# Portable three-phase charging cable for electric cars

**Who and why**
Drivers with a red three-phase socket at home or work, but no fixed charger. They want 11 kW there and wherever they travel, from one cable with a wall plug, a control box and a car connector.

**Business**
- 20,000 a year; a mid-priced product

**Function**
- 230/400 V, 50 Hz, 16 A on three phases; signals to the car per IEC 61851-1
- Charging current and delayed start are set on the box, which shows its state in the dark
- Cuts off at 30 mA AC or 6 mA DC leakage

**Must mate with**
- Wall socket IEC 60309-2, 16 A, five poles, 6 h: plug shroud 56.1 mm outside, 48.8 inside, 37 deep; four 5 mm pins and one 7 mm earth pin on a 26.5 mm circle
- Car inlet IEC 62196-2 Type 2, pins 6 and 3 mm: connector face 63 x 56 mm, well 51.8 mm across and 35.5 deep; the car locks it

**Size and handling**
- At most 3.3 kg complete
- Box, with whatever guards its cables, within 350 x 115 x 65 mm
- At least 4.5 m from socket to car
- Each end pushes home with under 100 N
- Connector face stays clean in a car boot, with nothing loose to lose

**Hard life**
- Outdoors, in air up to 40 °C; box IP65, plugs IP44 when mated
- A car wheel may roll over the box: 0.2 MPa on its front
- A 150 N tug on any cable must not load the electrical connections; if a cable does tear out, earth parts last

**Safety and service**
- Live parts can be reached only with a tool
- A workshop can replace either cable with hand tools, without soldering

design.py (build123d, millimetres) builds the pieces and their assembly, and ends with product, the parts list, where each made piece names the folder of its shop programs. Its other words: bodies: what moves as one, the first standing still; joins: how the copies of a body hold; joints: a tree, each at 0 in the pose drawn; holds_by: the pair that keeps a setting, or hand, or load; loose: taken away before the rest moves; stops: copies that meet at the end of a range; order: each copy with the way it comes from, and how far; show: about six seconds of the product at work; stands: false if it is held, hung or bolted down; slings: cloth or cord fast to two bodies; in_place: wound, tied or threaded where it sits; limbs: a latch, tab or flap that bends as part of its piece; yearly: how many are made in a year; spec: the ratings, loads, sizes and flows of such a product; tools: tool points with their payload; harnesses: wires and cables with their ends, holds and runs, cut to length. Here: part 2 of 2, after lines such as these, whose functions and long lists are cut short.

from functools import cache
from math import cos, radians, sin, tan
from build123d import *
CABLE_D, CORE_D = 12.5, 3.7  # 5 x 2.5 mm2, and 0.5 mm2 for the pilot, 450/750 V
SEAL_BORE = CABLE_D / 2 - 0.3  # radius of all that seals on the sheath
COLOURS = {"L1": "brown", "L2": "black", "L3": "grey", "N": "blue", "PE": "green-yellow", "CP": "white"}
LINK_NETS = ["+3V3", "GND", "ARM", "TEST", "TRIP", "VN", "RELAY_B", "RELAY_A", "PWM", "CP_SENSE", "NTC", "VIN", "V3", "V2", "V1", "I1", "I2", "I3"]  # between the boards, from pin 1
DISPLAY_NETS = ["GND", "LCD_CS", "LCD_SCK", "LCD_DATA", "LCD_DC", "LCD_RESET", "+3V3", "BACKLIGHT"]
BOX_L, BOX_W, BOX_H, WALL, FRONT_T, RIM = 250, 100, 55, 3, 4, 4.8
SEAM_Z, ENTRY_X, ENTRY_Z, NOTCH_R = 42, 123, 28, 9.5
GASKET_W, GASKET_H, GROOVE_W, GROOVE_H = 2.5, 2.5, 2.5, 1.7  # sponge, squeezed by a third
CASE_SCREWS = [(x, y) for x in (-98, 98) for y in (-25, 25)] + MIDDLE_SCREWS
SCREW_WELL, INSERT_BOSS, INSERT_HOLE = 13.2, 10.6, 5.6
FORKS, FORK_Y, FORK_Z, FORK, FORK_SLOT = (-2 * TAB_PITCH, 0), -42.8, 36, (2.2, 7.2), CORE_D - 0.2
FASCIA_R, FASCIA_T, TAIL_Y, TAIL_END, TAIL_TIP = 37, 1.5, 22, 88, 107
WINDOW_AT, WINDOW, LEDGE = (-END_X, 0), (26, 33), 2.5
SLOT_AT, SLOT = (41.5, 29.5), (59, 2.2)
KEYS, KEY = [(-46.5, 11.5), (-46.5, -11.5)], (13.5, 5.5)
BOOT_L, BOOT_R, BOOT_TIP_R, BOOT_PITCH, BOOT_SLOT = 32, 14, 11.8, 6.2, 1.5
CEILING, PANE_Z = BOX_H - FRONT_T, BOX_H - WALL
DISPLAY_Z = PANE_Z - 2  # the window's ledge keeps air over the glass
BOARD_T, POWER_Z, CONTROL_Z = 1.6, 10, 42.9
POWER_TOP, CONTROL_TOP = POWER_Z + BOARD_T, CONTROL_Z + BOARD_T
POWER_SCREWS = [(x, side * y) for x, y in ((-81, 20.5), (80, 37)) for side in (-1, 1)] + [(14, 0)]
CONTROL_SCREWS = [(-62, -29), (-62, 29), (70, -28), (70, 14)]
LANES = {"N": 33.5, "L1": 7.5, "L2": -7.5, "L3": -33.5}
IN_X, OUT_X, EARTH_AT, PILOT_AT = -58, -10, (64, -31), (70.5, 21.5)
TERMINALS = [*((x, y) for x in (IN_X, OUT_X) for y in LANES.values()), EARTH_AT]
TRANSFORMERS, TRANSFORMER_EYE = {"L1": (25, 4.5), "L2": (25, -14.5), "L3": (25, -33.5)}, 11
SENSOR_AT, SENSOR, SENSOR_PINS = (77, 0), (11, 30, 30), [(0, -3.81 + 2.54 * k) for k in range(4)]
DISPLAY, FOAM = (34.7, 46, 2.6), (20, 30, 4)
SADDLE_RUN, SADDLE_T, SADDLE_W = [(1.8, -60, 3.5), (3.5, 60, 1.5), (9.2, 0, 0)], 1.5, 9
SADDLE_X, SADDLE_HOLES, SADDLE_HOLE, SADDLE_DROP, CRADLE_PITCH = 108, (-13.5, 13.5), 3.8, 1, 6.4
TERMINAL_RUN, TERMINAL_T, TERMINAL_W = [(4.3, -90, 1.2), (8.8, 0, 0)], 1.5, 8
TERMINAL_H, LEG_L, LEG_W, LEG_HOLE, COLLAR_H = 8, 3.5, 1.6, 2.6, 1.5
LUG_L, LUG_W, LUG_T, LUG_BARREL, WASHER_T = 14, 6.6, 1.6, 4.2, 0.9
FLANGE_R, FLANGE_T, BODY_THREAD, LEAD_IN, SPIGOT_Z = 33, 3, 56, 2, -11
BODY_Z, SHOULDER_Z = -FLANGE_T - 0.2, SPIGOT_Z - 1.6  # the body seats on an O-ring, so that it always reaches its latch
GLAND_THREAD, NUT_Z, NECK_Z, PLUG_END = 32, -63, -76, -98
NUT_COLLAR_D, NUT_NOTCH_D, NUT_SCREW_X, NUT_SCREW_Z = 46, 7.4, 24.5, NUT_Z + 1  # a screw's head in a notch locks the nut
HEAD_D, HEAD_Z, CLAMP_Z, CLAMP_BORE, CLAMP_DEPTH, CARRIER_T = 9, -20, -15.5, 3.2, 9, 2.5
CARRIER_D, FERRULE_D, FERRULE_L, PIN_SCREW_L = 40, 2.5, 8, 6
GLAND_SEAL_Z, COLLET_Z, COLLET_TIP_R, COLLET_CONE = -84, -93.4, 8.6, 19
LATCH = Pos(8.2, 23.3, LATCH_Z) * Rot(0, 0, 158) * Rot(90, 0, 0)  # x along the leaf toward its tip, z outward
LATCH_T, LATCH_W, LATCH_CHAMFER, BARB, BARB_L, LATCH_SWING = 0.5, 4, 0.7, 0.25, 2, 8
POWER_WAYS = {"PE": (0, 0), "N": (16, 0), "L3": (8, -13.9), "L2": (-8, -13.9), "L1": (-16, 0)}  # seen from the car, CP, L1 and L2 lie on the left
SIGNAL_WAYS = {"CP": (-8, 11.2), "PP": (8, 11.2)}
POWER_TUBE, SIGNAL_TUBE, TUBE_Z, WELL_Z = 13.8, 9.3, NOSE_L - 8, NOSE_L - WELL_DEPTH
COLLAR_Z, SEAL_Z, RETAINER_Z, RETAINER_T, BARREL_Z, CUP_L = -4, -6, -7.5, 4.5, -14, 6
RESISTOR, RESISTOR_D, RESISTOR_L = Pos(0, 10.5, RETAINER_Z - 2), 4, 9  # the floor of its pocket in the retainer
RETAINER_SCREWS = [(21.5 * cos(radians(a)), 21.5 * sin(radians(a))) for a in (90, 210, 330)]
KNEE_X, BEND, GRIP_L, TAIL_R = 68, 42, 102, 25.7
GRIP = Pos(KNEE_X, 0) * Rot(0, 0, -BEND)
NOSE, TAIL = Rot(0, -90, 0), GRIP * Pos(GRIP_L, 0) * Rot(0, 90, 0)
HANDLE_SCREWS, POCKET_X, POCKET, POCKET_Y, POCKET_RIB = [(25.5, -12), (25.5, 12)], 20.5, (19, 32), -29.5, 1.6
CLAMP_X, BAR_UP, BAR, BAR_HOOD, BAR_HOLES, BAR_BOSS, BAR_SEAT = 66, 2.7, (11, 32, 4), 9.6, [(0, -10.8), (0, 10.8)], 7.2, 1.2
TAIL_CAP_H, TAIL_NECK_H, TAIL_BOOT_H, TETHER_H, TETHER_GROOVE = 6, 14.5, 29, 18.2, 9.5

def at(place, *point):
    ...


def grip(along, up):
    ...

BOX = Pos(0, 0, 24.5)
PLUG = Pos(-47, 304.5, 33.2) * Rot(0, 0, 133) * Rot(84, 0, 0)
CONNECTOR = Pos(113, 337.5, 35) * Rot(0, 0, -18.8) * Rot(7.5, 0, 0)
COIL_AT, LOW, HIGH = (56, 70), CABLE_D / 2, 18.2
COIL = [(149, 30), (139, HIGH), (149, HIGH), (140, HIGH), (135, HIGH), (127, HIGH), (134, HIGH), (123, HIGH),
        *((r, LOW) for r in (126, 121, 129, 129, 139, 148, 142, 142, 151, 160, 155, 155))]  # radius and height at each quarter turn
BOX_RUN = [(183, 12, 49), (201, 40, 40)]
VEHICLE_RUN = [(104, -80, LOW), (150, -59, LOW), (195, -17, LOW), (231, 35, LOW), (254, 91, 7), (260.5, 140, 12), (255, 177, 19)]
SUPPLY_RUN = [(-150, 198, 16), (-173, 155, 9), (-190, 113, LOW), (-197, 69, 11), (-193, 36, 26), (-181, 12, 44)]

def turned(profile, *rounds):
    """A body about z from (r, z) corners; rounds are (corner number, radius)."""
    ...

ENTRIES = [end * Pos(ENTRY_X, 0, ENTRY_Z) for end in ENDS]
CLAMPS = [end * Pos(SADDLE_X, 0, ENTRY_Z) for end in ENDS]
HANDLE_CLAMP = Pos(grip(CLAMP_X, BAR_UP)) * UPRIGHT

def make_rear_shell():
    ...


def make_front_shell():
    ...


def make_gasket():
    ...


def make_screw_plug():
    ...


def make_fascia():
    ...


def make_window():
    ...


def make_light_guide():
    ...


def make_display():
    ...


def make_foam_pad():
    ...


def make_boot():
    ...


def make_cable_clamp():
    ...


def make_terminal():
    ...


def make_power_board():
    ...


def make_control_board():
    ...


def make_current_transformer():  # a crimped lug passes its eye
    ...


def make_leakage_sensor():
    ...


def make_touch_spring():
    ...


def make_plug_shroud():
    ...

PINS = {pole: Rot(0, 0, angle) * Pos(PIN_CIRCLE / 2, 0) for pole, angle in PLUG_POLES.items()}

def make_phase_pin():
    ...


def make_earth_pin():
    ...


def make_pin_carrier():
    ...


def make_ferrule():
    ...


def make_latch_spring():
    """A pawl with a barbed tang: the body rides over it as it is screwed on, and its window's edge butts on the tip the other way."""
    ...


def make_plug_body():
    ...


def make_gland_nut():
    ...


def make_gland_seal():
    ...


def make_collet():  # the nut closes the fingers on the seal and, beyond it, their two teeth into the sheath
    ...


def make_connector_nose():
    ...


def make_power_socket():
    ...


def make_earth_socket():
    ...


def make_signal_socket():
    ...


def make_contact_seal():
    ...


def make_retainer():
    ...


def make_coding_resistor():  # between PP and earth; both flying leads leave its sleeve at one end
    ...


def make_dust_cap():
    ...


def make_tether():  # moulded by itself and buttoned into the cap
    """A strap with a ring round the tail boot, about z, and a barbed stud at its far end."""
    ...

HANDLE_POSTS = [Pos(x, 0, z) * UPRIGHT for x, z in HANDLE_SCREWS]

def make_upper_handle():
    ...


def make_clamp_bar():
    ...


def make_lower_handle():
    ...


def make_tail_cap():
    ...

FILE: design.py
def make_tail_boot():  # snapped into the cap before the cable is threaded; only the outer end of its bore seals
    z, groove = TAIL_NECK_H, TETHER_GROOVE
    return turned([(CABLE_D / 2 + 0.9, 1), (9.8, 1), (10.9, 3.4), (10.9, 4), (10.3, 4), (10.3, z), (13, z), (13, z + 2), (groove, z + 2), (groove, z + 5.4), (13, z + 5.4), (13, z + 7.8),
                   (9, z + 7.8), (9, z + 10), (11.2, z + 10), (10.6, TAIL_BOOT_H), (SEAL_BORE, TAIL_BOOT_H), (SEAL_BORE + 0.1, z + 6), (CABLE_D / 2 + 0.6, z + 2)],
                  (6, 0.7), (7, 0.7), (10, 0.8), (11, 0.8), (14, 1), (15, 1.5))


def make_screw(d, length, head_d, head_h, point=0.12):
    """Pan head with a cross recess."""
    with BuildPart() as screw:
        add(turned([(0, head_h), (head_d / 2, head_h), (head_d / 2, 0), (d / 2, 0), (d / 2, point * d - length), (d / 2 - min(point, 0.4) * d, -length), (0, -length)], (1, 0.6 * head_h)))
        with Locations(Pos(0, 0, head_h), Pos(0, 0, head_h) * Rot(0, 0, 90)):
            Box(0.5 * head_d, 0.22 * d, head_h, mode=Mode.SUBTRACT)
    return screw.part


def make_tapping_screw(d, length):
    return make_screw(d, length, 1.89 * d, 0.83 * d, 0.8)


def make_insert():  # without its knurl, which melts 0.35 a side into the boss
    r = INSERT_HOLE / 2 + 0.05
    return turned([(2, 0), (r, 0), (r, -8), (2, -8)])


def make_spring_washer():
    with BuildPart() as washer:
        add(turned([(2.05, 0), (3.8, 0), (3.8, WASHER_T), (2.05, WASHER_T)]))
        with Locations(Location((3, 0, WASHER_T / 2), (30, 0, 0))):
            Box(3, 0.3, 4, mode=Mode.SUBTRACT)
    return washer.part


def make_ring_lug():
    with BuildPart() as lug:
        with BuildSketch():
            Circle(LUG_W / 2)
            with Locations((3.8, 0)):
                Rectangle(7.6, 3.4)
            Circle(2.15, mode=Mode.SUBTRACT)
        extrude(amount=LUG_T)
        with BuildSketch(Plane.YZ.offset(LUG_L)), Locations((0, LUG_BARREL / 2)):
            Circle(LUG_BARREL / 2)
            Circle(1.3, mode=Mode.SUBTRACT)
        extrude(amount=-7)
    return lug.part


def make_o_ring(bore, cord):
    with BuildPart() as ring:
        Torus((bore + cord) / 2, cord / 2)
    return ring.part


# Places of the copies
FLIP = Rot(180, 0, 0)
FACE, TAIL_END_AT = CONNECTOR * NOSE, CONNECTOR * TAIL
LUG_Z = POWER_TOP + TERMINAL_H
IN_LUGS = {pole: BOX * Pos(IN_X, y, LUG_Z) * Rot(0, 0, 180) for pole, y in LANES.items()} | {"PE": BOX * Pos(*EARTH_AT, LUG_Z) * Rot(0, 0, 180)}
OUT_LUGS = {pole: BOX * Pos(OUT_X, y, LUG_Z) for pole, y in LANES.items()} | {"PE": BOX * Pos(*EARTH_AT, LUG_Z + LUG_T)}
OUT_LUGS["N"] *= Rot(0, 0, -65)  # leads its core round the screw well, and not over the warm supply
TOP_LUGS = [*(IN_LUGS[pole] for pole in LANES), *OUT_LUGS.values()]
FERRULE_X = (FERRULE_D - CLAMP_BORE) / 2
SADDLES = [BOX * place for place in CLAMPS]

if __name__ == "__main__":
    boot, saddle, terminal, lug, washer, insert = make_boot(), make_cable_clamp(), make_terminal(), make_ring_lug(), make_spring_washer(), make_insert()
    screw_plug, touch_spring, transformer = make_screw_plug(), make_touch_spring(), make_current_transformer()
    phase_pin, ferrule, power_socket, signal_socket = make_phase_pin(), make_ferrule(), make_power_socket(), make_signal_socket()
    case_screw, terminal_screw, pin_screw = make_screw(4, 10, 8, 3.1), make_screw(4, 8, 8, 3.1), make_screw(3, PIN_SCREW_L, 5.6, 2.4)
    board_screw, retainer_screw = make_tapping_screw(2.9, 8), make_tapping_screw(2.9, 13)
    clamp_screw, handle_screw = make_tapping_screw(3.5, 13), make_tapping_screw(3.5, 45)
    saddle_z = -SADDLE_DROP - saddle.bounding_box().min.Z
    assembly = Compound(children=[
        BOX * make_rear_shell(),  # Rear shell-1
        BOX * make_front_shell(),  # Front shell-1
        BOX * Pos(0, 0, SEAM_Z + GROOVE_H - GASKET_H) * make_gasket(),  # Gasket-1
        *[BOX * Pos(x, y, SEAM_Z) * FLIP * insert for x, y in CASE_SCREWS],  # Insert
        *[BOX * Pos(x, y, SEAM_Z - WALL) * FLIP * case_screw for x, y in CASE_SCREWS],  # Case screw
        *[BOX * Pos(x, y) * screw_plug for x, y in CASE_SCREWS],  # Screw plug
        BOX * Pos(0, 0, BOX_H - FASCIA_T) * make_fascia(),  # Fascia-1
        BOX * Pos(*WINDOW_AT, PANE_Z) * make_window(),  # Window-1
        BOX * Pos(*SLOT_AT, PANE_Z) * make_light_guide(),  # Light guide-1
        BOX * Pos(*WINDOW_AT, DISPLAY_Z) * make_display(),  # Display-1
        BOX * Pos(*WINDOW_AT, CONTROL_TOP) * make_foam_pad(),  # Foam pad-1
        *[BOX * Pos(x, y, CONTROL_TOP) * touch_spring for x, y in KEYS],  # Touch spring
        BOX * Pos(0, 0, CONTROL_Z) * make_control_board(),  # Control board-1
        BOX * Pos(0, 0, POWER_Z) * make_power_board(),  # Power board-1
        *[BOX * Pos(x, y, POWER_TOP) * board_screw for x, y in POWER_SCREWS],  # Board screw
        *[BOX * Pos(x, y, CONTROL_Z) * FLIP * board_screw for x, y in CONTROL_SCREWS],  # Board screw
        *[BOX * Pos(x, y, POWER_TOP) * transformer for x, y in TRANSFORMERS.values()],  # Current transformer
        BOX * Pos(*SENSOR_AT, POWER_TOP) * make_leakage_sensor(),  # Leakage sensor-1
        *[BOX * Pos(x, y, LUG_Z - TERMINAL_T) * terminal for x, y in TERMINALS],  # Terminal
        *[place * lug for place in (*IN_LUGS.values(), *OUT_LUGS.values())],  # Ring lug
        *[place * Pos(0, 0, LUG_T) * washer for place in TOP_LUGS],  # Spring washer
        *[place * Pos(0, 0, LUG_T + WASHER_T) * terminal_screw for place in TOP_LUGS],  # Terminal screw
        *[BOX * place * boot for place in ENTRIES],  # Boot
        *[place * Pos(0, 0, saddle_z) * saddle for place in SADDLES],  # Cable clamp
        *[place * Pos(0, y, SADDLE_T - SADDLE_DROP) * clamp_screw for place in SADDLES for y in SADDLE_HOLES],  # Clamp screw
        PLUG * make_plug_shroud(),  # Plug shroud-1
        PLUG * PINS["PE"] * make_earth_pin(),  # Earth pin-1
        *[PLUG * place * phase_pin for place in list(PINS.values())[1:]],  # Phase pin
        *[PLUG * place * Pos(FERRULE_X, 0, HEAD_Z) * ferrule for place in PINS.values()],  # Ferrule
        *[PLUG * place * Pos(FERRULE_X + FERRULE_D / 2 + PIN_SCREW_L, 0, CLAMP_Z) * Rot(0, 90, 0) * pin_screw for place in PINS.values()],  # Pin screw
        PLUG * make_pin_carrier(),  # Pin carrier-1
        PLUG * Pos(0, 0, HEAD_Z - CARRIER_T) * FLIP * clamp_screw,  # Carrier screw-1
        PLUG * LATCH * make_latch_spring(),  # Latch spring-1
        PLUG * Pos(0, 0, (SPIGOT_Z + SHOULDER_Z) / 2) * make_o_ring(50, 2),  # Plug O-ring-1
        PLUG * make_plug_body(),  # Plug body-1
        PLUG * make_gland_seal(),  # Gland seal-1
        PLUG * make_collet(),  # Collet-1
        PLUG * make_gland_nut(),  # Gland nut-1
        PLUG * Pos(NUT_SCREW_X, 0, NUT_SCREW_Z) * FLIP * clamp_screw,  # Nut screw-1
        FACE * make_connector_nose(),  # Connector nose-1
        FACE * make_earth_socket(),  # Earth socket-1
        *[FACE * Pos(x, y) * power_socket for x, y in list(POWER_WAYS.values())[1:]],  # Power socket
        *[FACE * Pos(x, y) * signal_socket for x, y in SIGNAL_WAYS.values()],  # Signal socket
        FACE * Pos(0, 0, SEAL_Z - 2) * make_contact_seal(),  # Contact seal-1
        FACE * make_retainer(),  # Retainer-1
        *[FACE * Pos(x, y, RETAINER_Z - RETAINER_T) * FLIP * retainer_screw for x, y in RETAINER_SCREWS],  # Retainer screw
        FACE * RESISTOR * make_coding_resistor(),  # Coding resistor-1
        FACE * Pos(0, 0, -WALL / 2) * make_o_ring(53, 2),  # O-ring-1
        CONNECTOR * make_lower_handle(),  # Lower handle-1
        CONNECTOR * HANDLE_CLAMP * make_clamp_bar(),  # Clamp bar-1
        *[CONNECTOR * HANDLE_CLAMP * Pos(x, y, BAR[2]) * clamp_screw for x, y in BAR_HOLES],  # Clamp screw
        CONNECTOR * make_upper_handle(),  # Upper handle-1
        *[CONNECTOR * place * Pos(0, 0, POCKET_Y) * FLIP * handle_screw for place in HANDLE_POSTS],  # Handle screw
        TAIL_END_AT * make_tail_cap(),  # Tail cap-1
        TAIL_END_AT * make_tail_boot(),  # Tail boot-1
        FACE * make_dust_cap(),  # Dust cap-1
        TAIL_END_AT * make_tether(),  # Tether-1
    ])


def copies(name, first, last=None):
    return [f"{name}-{k}" for k in (range(first, last + 1) if last else range(1, first + 1))]


def along(place, *points):
    return [at(place, *p) for p in points]


def direction(place, way):
    return list(Vector(at(place, *way)) - place.position)


def end(copy, by, place, out, **words):
    return {"on": copy, "by": by, "at": list(place.position), "out": direction(place, out)} | words


def hold(place, way, **words):
    return {"at": list(place.position), "along": direction(place, way)} | words


def lug_end(place, lug, terminal):
    return end(f"Terminal-{terminal}", "ring M4", place * Pos(LUG_L, 0, LUG_BARREL / 2), RIGHT, drawn=f"Ring lug-{lug}", after=f"Ring lug-{lug}")


def socket_end(pole):
    """Crimped once its wire has passed retainer and seal; the insulation stops just short of the barrel."""
    return end("Connector nose-1", "crimp", FACE * Pos(*(POWER_WAYS | SIGNAL_WAYS)[pole], BARREL_Z - 0.5), DOWN, drawn=SOCKET_COPIES[pole], fitted_in_place=True)


def sheath(kind, first, second, nets):
    cores = [[net, pole, pole, f"{COLOURS[pole]} {CORE_MM2[pole]} mm2", CORE_AMPS[pole]] for pole, net in nets.items()]
    return {"kind": kind, "d": CABLE_D, "from": first, "to": second, "cores": cores}


def tails(strip, ends, nets):
    """The cores as they go on, unbroken, from the end of their sheath."""
    return [[net, f"{strip}.{pole}", f"{ends} {pole}.1", f"{CORE_MM2[pole]} mm2 {COLOURS[pole]} flex", CORE_AMPS[pole]] for pole, net in nets.items()]


def fan(start, ends, place, ways):
    return [[start, length, *along(place, *points), f"{ends} {pole}"] for pole, (length, *points) in ways.items()]


# Wiring. The neutral carries 16 A only while a phase is idle, so that no more than three cores are ever fully loaded
RIGHT, DOWN, UP_HANDLE = (1, 0, 0), (0, 0, -1), (0, 1, 0)
CORE_MM2, CORE_AMPS = dict.fromkeys(PINS, 2.5) | {"CP": 0.5}, dict.fromkeys(LANES, 16) | {"PE": 0, "CP": 0.012}
SUPPLY_NETS, VEHICLE_NETS = {pole: pole for pole in PINS}, {pole: f"{pole}_OUT" if pole in LANES else pole for pole in COLOURS}
PIN_COPIES = dict(zip(PINS, ["Earth pin-1", *copies("Phase pin", 4)]))
SOCKET_COPIES = dict(zip(POWER_WAYS | SIGNAL_WAYS, ["Earth socket-1", *copies("Power socket", 4), *copies("Signal socket", 2)]))
SHEATH_X, SHEATH_Z, SHEATH_IN_GRIP = SADDLE_X - 10, -56, CLAMP_X - 22  # where the sheaths end
CRADLE_X, BOOT_X, GLAND_Z, TAIL_SEAL_Z = SADDLE_X - CRADLE_PITCH / 2, ENTRY_X + BOOT_L / 2, COLLET_Z + 3, TAIL_BOOT_H - 4  # where they are gripped
FAN_X = SENSOR_AT[0] - 7  # a shrink sleeve keeps the four sensed cores together through the sensor's eye, and ends here
# Each core's free length and the points it is led by; behind every cord grip the earth has most slack, and lets go last
PLUG_CORES = {pole: (41 if pole == "PE" else 36, at(place, -7, 5, -41)) for pole, place in PINS.items()}
SUPPLY_CORES = {"N": (52, (-86, 17, 24)), "L1": (29,), "L2": (29,), "L3": (52, (-86, -17, 24))}
SENSED_CORES = {"N": (88, (50, 8, 33), (25, 10, 36.5), (12, 10, 33), (2, 13, 26)),
                "L1": (67, (54, 4.5, 25), (30, 4.5, 22.6), (20, 4.5, 22.6)),
                "L2": (73, (56, -5, 26), (33, -14.5, 22.6), (21, -14, 22.6), (11, -9, 22)),
                "L3": (84, (57, -9, 22), (44, -25, 20), (31, -33, 22.6), (20, -33.5, 22.6))}
BYPASS_CORES = {"PE": (52, (89, -3, 22), (88, -14, 17), (86, -26, 20)), "CP": (46, (89, 8, 30), (84, 18, 32), (74, 21, 31))}
HANDLE_CORES = {"PE": (112, grip(18, 6), (58, 14), (40, 6), (26, 0)), "CP": (104, (68, 3, -7), (42, 10, -7), (26, 11, -6))}
HANDLE_CORES |= {pole: (104, (68, -3, 8 * side), (45, 0, 16 * side), (26, 0, 18.5 * side)) for pole, side in (("N", 1), ("L1", -1))}
HANDLE_CORES |= {pole: (97, (66, -9, 3 * side), (45, -12, 4 * side), (26, -14, 5.5 * side)) for pole, side in (("L3", 1), ("L2", -1))}
COIL_STEPS = [(22.5 * (4 * k + j), r0 + (r1 - r0) * j / 4, z0 + (z1 - z0) * j / 4) for k, ((r0, z0), (r1, z1)) in enumerate(zip(COIL, COIL[1:])) for j in range(4)]
COIL_RUN = [at(Pos(COIL_AT) * Rot(0, 0, angle), r, 0, z) for angle, r, z in [*COIL_STEPS, (270, *COIL[-1])]]
LINK_COLOURS = ["red", "black", *2 * ["brown", "orange", "yellow", "green", "blue", "violet", "grey", "white"]]
BOX_AXIS = BOX * Pos(0, 0, ENTRY_Z)

SUPPLY_LEAD = {
    "name": "Supply lead", "after": "Ferrule-1",
    "ends": {f"pin {pole}": end(PIN_COPIES[pole], "ferrule", PLUG * place * Pos(FERRULE_X, 0, HEAD_Z), DOWN) for pole, place in PINS.items()}
    | {"plug": hold(PLUG * Pos(0, 0, SHEATH_Z), DOWN, by="strip"), "box": hold(BOX_AXIS * Pos(-SHEATH_X, 0), RIGHT, by="strip", on="Rear shell-1")}
    | {f"in {pole}": lug_end(place, k, 9 if pole == "PE" else k) for k, (pole, place) in enumerate(IN_LUGS.items(), 1)},
    "holds": {"gland": hold(PLUG * Pos(0, 0, GLAND_Z), DOWN, by="Collet-1", after="Gland nut-1"),
              "boot": hold(BOX_AXIS * Pos(-BOOT_X, 0), RIGHT, by="Boot-1", after="Boot-1"),
              "saddle": hold(BOX_AXIS * Pos(-CRADLE_X, 0), RIGHT, by="Cable clamp-1", after="Clamp screw-1")}
    | {f"fork {k}": hold(BOX * Pos(x, FORK_Y, FORK_Z), RIGHT, by="Rear shell-1", after="Terminal screw-9") for k, x in enumerate(FORKS, 1)},
    "runs": [*fan("plug", "pin", PLUG, PLUG_CORES),
             ["plug", SHEATH_Z - GLAND_Z, "gland", 307, *SUPPLY_RUN, "boot", BOOT_X - CRADLE_X, "saddle", CRADLE_X - SHEATH_X, "box"],
             *fan("box", "in", BOX, SUPPLY_CORES),
             ["box", 62, *along(BOX, (-87, -10, 33), (-82, -30, 36)), "fork 1", FORKS[1] - FORKS[0], "fork 2", 58, *along(BOX, (22, -34, 37), (36, -31, 32)), "in PE"]],
    "cables": [sheath("5x2.5 flexible cable H07BZ5-F, 450/750 V", "plug", "box", SUPPLY_NETS)],
    "wires": tails("plug", "pin", SUPPLY_NETS) + tails("box", "in", SUPPLY_NETS)}

# Each phase passes its transformer; phases and neutral pass the leakage sensor, earth and pilot go round it
VEHICLE_CABLE = {
    "name": "Vehicle cable", "after": "Earth socket-1",
    "ends": {f"socket {pole}": socket_end(pole) for pole in COLOURS}
    | {"handle": hold(CONNECTOR * GRIP * Pos(SHEATH_IN_GRIP, 0), RIGHT, by="strip"), "box": hold(BOX_AXIS * Pos(SHEATH_X, 0), RIGHT, by="strip", on="Rear shell-1")}
    | {f"out {pole}": lug_end(place, k + 1, k) for k, (pole, place) in enumerate(OUT_LUGS.items(), 5)}
    | {"out CP": {"board": "Power board-1", "ref": "J10", "after": "Terminal screw-9"}},
    "holds": {"bar": hold(CONNECTOR * GRIP * Pos(CLAMP_X, 0), RIGHT, by="Clamp bar-1", after="Clamp screw-5"),
              "tail": hold(TAIL_END_AT * Pos(0, 0, TAIL_SEAL_Z), DOWN, by="Tail boot-1", after="@tail"),
              "boot": hold(BOX_AXIS * Pos(BOOT_X, 0), RIGHT, by="Boot-2", after="Boot-2"),
              "saddle": hold(BOX_AXIS * Pos(CRADLE_X, 0), RIGHT, by="Cable clamp-2", after="Clamp screw-3"),
              "fan": hold(BOX_AXIS * Pos(FAN_X, 0, -1), RIGHT)},
    "runs": [*fan("handle", "socket", CONNECTOR, HANDLE_CORES),
             ["box", CRADLE_X - SHEATH_X, "saddle", BOOT_X - CRADLE_X, "boot"],
             {"via": ["boot", 4605, *BOX_RUN, *COIL_RUN, *VEHICLE_RUN, "tail"], "dressed": True},
             ["tail", GRIP_L + TAIL_SEAL_Z - CLAMP_X, "bar", CLAMP_X - SHEATH_IN_GRIP, "handle"],
             {"via": ["box", SHEATH_X - FAN_X, "fan"], "cover": "shrink"}, *fan("fan", "out", BOX, SENSED_CORES), *fan("box", "out", BOX, BYPASS_CORES)],
    "cables": [sheath("5x2.5 + 1x0.5 flexible cable H07BZ5-F, 450/750 V", "box", "handle", VEHICLE_NETS)],
    "wires": tails("box", "out", VEHICLE_NETS) + tails("handle", "socket", VEHICLE_NETS)}

# 680 ohm from the proximity contact to earth tell the car that the cable takes 20 A; the leads leave room for the crimping tool
CODING_LEADS = {
    "name": "Coding leads", "after": "Coding resistor-1",
    "ends": {f"socket {pole}": socket_end(pole) for pole in ("PP", "PE")}
    | {f"resistor {pole}": end("Coding resistor-1", "lead", FACE * RESISTOR * Rot(0, 0, 135) * Pos(x, 0, -RESISTOR_L), DOWN) for pole, x in (("PP", 1), ("PE", -1))},
    "runs": [["resistor PP", 45, at(CONNECTOR, 31, 21, 2), "socket PP"], ["resistor PE", 45, at(CONNECTOR, 35, 10, 3), "socket PE"]],
    "wires": [[pole, f"resistor {pole}.1", f"socket {pole}.1", "0.5 mm2 red", 0.01] for pole in ("PP", "PE")]}

# Sleeved against the live cores; plugged into the power board on the bench, and into the control board with the front shell held open
BOARD_LINK = {
    "name": "Board link", "after": "Leakage sensor-1",
    "ends": {"power": {"board": "Power board-1", "ref": "J11"}, "control": {"board": "Control board-1", "ref": "J1"}},
    "runs": [{"via": ["power", 90, *along(BOX, (67, -39, 30), (77, -36, 36), (85, -27, 38), (78, -18, 38.5), (60, -15, 38.5)), "control"], "cover": "sleeve"}],
    "wires": [[net, f"power.{pin}", f"control.{pin}", f"AWG26 {colour}", 0.3 if net in ("+3V3", "GND") else 0.01]
              for pin, (net, colour) in enumerate(zip(LINK_NETS, LINK_COLOURS), 1)]}

# The display's own tail: plugged first, then folded over as the display is stuck on its pad
DISPLAY_TAIL = {
    "name": "Display tail", "after": "Display-1",
    "ends": {"display": end("Display-1", "lead", BOX * Pos(WINDOW_AT[0], -DISPLAY[1] / 2, DISPLAY_Z - 1), (0, -1, 0), row=RIGHT),
             "socket": {"board": "Control board-1", "ref": "J2"}},
    "runs": [["display", 21, "socket"]],
    "cables": [{"kind": "FFC 8-way 1.0 pitch", "from": "display", "to": "socket",
                "cores": [[net, str(pin), str(pin), "orange", 0.001 if "LCD" in net else 0.05] for pin, net in enumerate(DISPLAY_NETS, 1)]}]}


def put(names, place=BOX, way=(0, 0, 1), travel=60):
    return {"put": [names] if isinstance(names, str) else names, "from": direction(place, way), "travel": travel}


MADE = {"Rear shell": ("PC V0", "white plastic"), "Front shell": ("PC V0", "white plastic"),
        "Screw plug": ("silicone", "white rubber"), "Fascia": ("PC", "#16161a plastic"), "Window": ("PC", "clear"), "Light guide": ("PC", "#e4e8f2 plastic"),
        "Foam pad": ("foam", "black foam"), "Touch spring": ("spring steel", "nickel"), "Control board": ("FR4", "green plastic"),
        "Power board": ("FR4", "green plastic"), "Terminal": ("brass C260", "tin"), "Boot": ("TPU", "black rubber"), "Cable clamp": ("stainless steel 304", "stainless steel"),
        "Plug shroud": ("PA6 V0", "#e8323f plastic"), "Earth pin": ("brass C360", "nickel"), "Phase pin": ("brass C360", "nickel"),
        "Pin carrier": ("PA6-GF30 V0", "black plastic"), "Latch spring": ("stainless spring steel 301", "stainless steel"),
        "Plug body": ("PA6 V0", "#aeb5c8 plastic"),
        "Gland seal": ("rubber EPDM", "black rubber"), "Collet": ("PA6", "black plastic"), "Gland nut": ("PA6 V0", "#aeb5c8 plastic"),
        "Connector nose": ("PA6-GF30 V0", "black plastic"), "Earth socket": ("brass C360", "silver"), "Power socket": ("brass C360", "silver"),
        "Signal socket": ("brass C360", "silver"), "Contact seal": ("silicone", "red rubber"), "Retainer": ("PA6-GF30 V0", "black plastic"),
        "Lower handle": ("PC V0", "#202026 plastic"), "Upper handle": ("PC V0", "#202026 plastic"), "Tail cap": ("PC-ABS V0", "#202026 plastic"),
        "Clamp bar": ("PA6-GF30 V0", "black plastic"), "Tail boot": ("TPU", "black rubber"), "Dust cap": ("TPU", "black rubber"), "Tether": ("TPU", "black rubber")}
THREADS = {name: [{"male": male, "d": d, "pitch": pitch, "from": [0, 0, z0], "to": [0, 0, z1]} for male, d, pitch, z0, z1 in threads] for name, threads in {
    "Plug shroud": [(True, BODY_THREAD, 2, -FLANGE_T, SPIGOT_Z)],
    "Plug body": [(False, BODY_THREAD, 2, BODY_Z - LEAD_IN, SHOULDER_Z), (True, GLAND_THREAD, 1.5, NUT_Z - 1, NECK_Z)],
    "Gland nut": [(False, GLAND_THREAD, 1.5, NUT_Z - 4, NECK_Z - 3)]}.items()}
EXTRAS = {name: {"threads": threads} for name, threads in THREADS.items()} | {"Latch spring": {"flexible": True}}

product = {
    "name": "Portable three-phase EV charging cable, 11 kW",
    "yearly": 20000,
    "pieces": {name: {"folder": name.lower().replace(" ", "_"), "material": material, "finish": finish} | EXTRAS.get(name, {}) for name, (material, finish) in MADE.items()} | {
        "Insert": {"bought": "heat-set insert M4 x 8, 6.3 over the knurl, for a 5.6 hole", "material": "brass", "finish": "brass", "grams": 1,
                   "threads": [{"male": False, "d": 4, "pitch": 0.7, "from": [0, 0, 0], "to": [0, 0, -8]}]},
        "Case screw": {"bought": "ISO7045 M4x10", "finish": "stainless steel"},  # with a locking patch
        "Terminal screw": {"bought": "ISO7045 M4x8"},
        "Pin screw": {"bought": "ISO7045 M3x6"},
        "Board screw": {"bought": "TAPPING 2.9x8"},
        "Retainer screw": {"bought": "TAPPING 2.9x13"},
        "Clamp screw": {"bought": "TAPPING 3.5x13"},
        "Carrier screw": {"bought": "TAPPING 3.5x13"},
        "Nut screw": {"bought": "TAPPING 3.5x13", "material": "stainless steel 304", "finish": "stainless steel"},
        "Handle screw": {"bought": "TAPPING 3.5x45", "material": "stainless steel 304", "finish": "blackened steel"},
        "O-ring": {"bought": "ORING 53x2"},
        "Plug O-ring": {"bought": "ORING 50x2"},
        "Gasket": {"bought": "soft closed-cell silicone foam seal 2.5 x 2.5, spliced endless", "material": "silicone foam", "finish": "grey rubber", "grams": 1.2},
        "Spring washer": {"bought": "spring lock washer M4, DIN 127 B, 4.1 x 7.6 x 0.9", "material": "zinc steel", "finish": "zinc steel", "grams": 0.19},
        "Ring lug": {"bought": "bare ring terminal 2.5 mm2, M4, narrow tongue 6.6", "material": "copper, tinned", "finish": "tin", "grams": 1},
        "Ferrule": {"bought": "wire end ferrule 2.5 mm2 x 8 with collar, DIN 46228-4", "material": "copper, tinned", "finish": "tin", "grams": 0.08},
        "Display": {"bought": "TFT LCD display 1.77 inch, backlit, 3.3 V 0.15 W", "material": "glass", "finish": "#8c8e9c plastic", "grams": 7},
        "Current transformer": {"bought": "board-mount current transformer 20 A, 2000:1, eye 7.5", "material": "PBT-GF30 V0", "finish": "black plastic", "grams": 8},
        "Leakage sensor": {"bought": "residual current sensor 30 mA AC, 6 mA DC, 12 V 0.1 W", "material": "PBT-GF30 V0", "finish": "black plastic", "grams": 25},
        "Coding resistor": {"bought": "resistor 680 ohm 1% 0.6 W, sleeved, with flying leads", "material": "ceramic", "finish": "blue paint", "grams": 0.3}},
    "bodies": {"frame": [], "cap": ["Dust cap-1"]},
    "joins": [*([name, "Front shell-1", "press"] for name in copies("Insert", 6)),  # knurled and melted in
              *([name, "Rear shell-1", "press"] for name in copies("Screw plug", 6)),  # rubber, pushed in and prised out by hand
              *([name, "Front shell-1", "glue"] for name in ("Fascia-1", "Window-1", "Light guide-1")),
              *([name, "Control board-1", "solder"] for name in copies("Touch spring", 2)),
              ["Foam pad-1", "Control board-1", "glue"], ["Display-1", "Foam pad-1", "glue"],
              *([name, "Power board-1", "solder"] for name in [*copies("Terminal", 9), *copies("Current transformer", 3), "Leakage sensor-1"]),
              ["Latch spring-1", "Plug shroud-1", "press"],
              ["Coding resistor-1", "Retainer-1", "glue"],  # neutral-cure silicone
              # Adhesive sealant shuts the handle's lap, the ends of its screw posts and the tail cap's seat
              ["Upper handle-1", "Lower handle-1", "glue"], ["Tail cap-1", "Upper handle-1", "glue"], ["Tail cap-1", "Lower handle-1", "glue"],
              ["Tail cap-1", "Upper handle-1", "snap"], ["Tail cap-1", "Lower handle-1", "snap"], ["Tail boot-1", "Tail cap-1", "snap"]],

    "joints": [{"name": "cap", "type": "slide", "on": "frame", "moves": "cap", "at": at(FACE, 0, 0, 0), "axis": direction(FACE, (0, 0, 1)),
                "range": [0, 60], "loose": True, "holds_by": ["Dust cap-1", "Connector nose-1"]}],  # plug body and gland nut also unscrew, for rewiring
    "stops": [{"joint": "cap", "at": 0, "between": ["Dust cap-1", "Connector nose-1"]}],
    "limbs": [{"name": "latch", "of": "Latch spring-1", "box": [[-7.5, -3, -1], [12, 3, 4]], "at": at(PLUG * LATCH, -7.5, 0, LATCH_T / 2),
               "axis": direction(PLUG * LATCH, (0, 1, 0)), "range": [0, LATCH_SWING]}],
    "slings": [["Tether-1", "frame", "cap"]],
    "harnesses": [SUPPLY_LEAD, VEHICLE_CABLE, CODING_LEADS, BOARD_LINK, DISPLAY_TAIL],
    "order": [  # both plugs are built on their cables first: what surrounds a cable comes on from its free end; body and nut are screwed on
        {"put": ["Rear shell-1"]},
        {"group": "plug", "steps": [{"put": ["Plug shroud-1"]}, put(["Earth pin-1", *copies("Phase pin", 4)], PLUG, DOWN), put("Pin carrier-1", PLUG, DOWN),
                                    put("Carrier screw-1", PLUG, DOWN), put(copies("Ferrule", 5), PLUG, DOWN),
                                    *(put(name, PLUG * place, (1, 0, 0), 20) for name, place in zip(copies("Pin screw", 5), PINS.values())),
                                    put("Latch spring-1", PLUG, (0, 1, 0)),
                                    *(put(name, PLUG, DOWN) for name in ("Plug O-ring-1", "Plug body-1", "Gland seal-1", "Collet-1", "Gland nut-1", "Nut screw-1"))]},
        put("@plug"),
        # Retainer and seal are pushed back along the cores and the resistor's leads while the sockets are crimped on
        {"group": "contacts", "steps": [{"put": ["Connector nose-1"]}, put(["Earth socket-1", *copies("Power socket", 4), *copies("Signal socket", 2)], FACE, DOWN),
                                        *(put(names, FACE, DOWN) for names in ("O-ring-1", "Contact seal-1", "Retainer-1", copies("Retainer screw", 3), "Coding resistor-1"))]},
        {"group": "tail", "steps": [{"put": ["Tail cap-1"]}, put("Tail boot-1", TAIL_END_AT)]},
        {"group": "connector", "steps": [{"put": ["Lower handle-1"]},
                                         *(put(names, CONNECTOR, UP_HANDLE, 90) for names in ("@contacts", "Clamp bar-1", copies("Clamp screw", 5, 6), "Upper handle-1")),
                                         put(copies("Handle screw", 2), CONNECTOR, (0, -1, 0)), put("@tail", TAIL_END_AT)]},
        put("@connector"), put("Dust cap-1", FACE), {"put": ["Tether-1"], "in_place": "threaded"},
        # The boots are pushed on the cables' free ends, and the lugs crimped, before both go into the box
        {"group": "power", "steps": [{"put": ["Power board-1"]}, put([*copies("Terminal", 9), *copies("Current transformer", 3), "Leakage sensor-1"])]},
        put("@power"), put(copies("Board screw", 5)), put(copies("Boot", 2)), put(copies("Ring lug", 9)), put("Ring lug-10"),
        put(copies("Spring washer", 9)), put(copies("Terminal screw", 9)), put(copies("Cable clamp", 2)), put(copies("Clamp screw", 4)),
        {"group": "control", "steps": [{"put": ["Control board-1"]}, put(copies("Touch spring", 2)), put("Foam pad-1"), put("Display-1")]},
        {"group": "lid", "steps": [{"put": ["Front shell-1"]}, put(copies("Insert", 6), way=DOWN), put(["Window-1", "Light guide-1"]), put("Fascia-1"),
                                   put("@control", way=DOWN), put(copies("Board screw", 6, 9), way=DOWN), put("Gasket-1", way=DOWN)]},
        put("@lid"), put(copies("Case screw", 6), way=DOWN), put(copies("Screw plug", 6), way=DOWN)],
    "stands": False,
    "show": [{"light": True, "seconds": 1.5}, {"move": {"cap": 60}, "seconds": 1.5}, {"light": True, "seconds": 1}, {"move": {"cap": 0}, "seconds": 1},
             {"move": {"latch": LATCH_SWING}, "seconds": 0.5}, {"move": {"latch": 0}, "seconds": 0.5}],
    "spec": {"volts": 400, "amps": 16, "hz": 50, "watts": 11000, "ka": 1.5, "watts_lost": 6, "cooling": "AN",
             "ip": 65,  # the box; the plugs are IP44 when mated
             "grams": 1500,  # 2.9 kg with its cables
             "mates": [["Plug shroud-1", "CEE 16 5 plug", at(PLUG, 0, 0, 0), direction(PLUG, DOWN)],
                       ["Connector nose-1", "type 2 female", at(FACE, 0, 0, TUBE_Z), direction(FACE, (0, 0, 1))]],
             "swap": {"pull": direction(FACE, DOWN), "grip": "Upper handle-1", "live": False, "tools": False}},
}
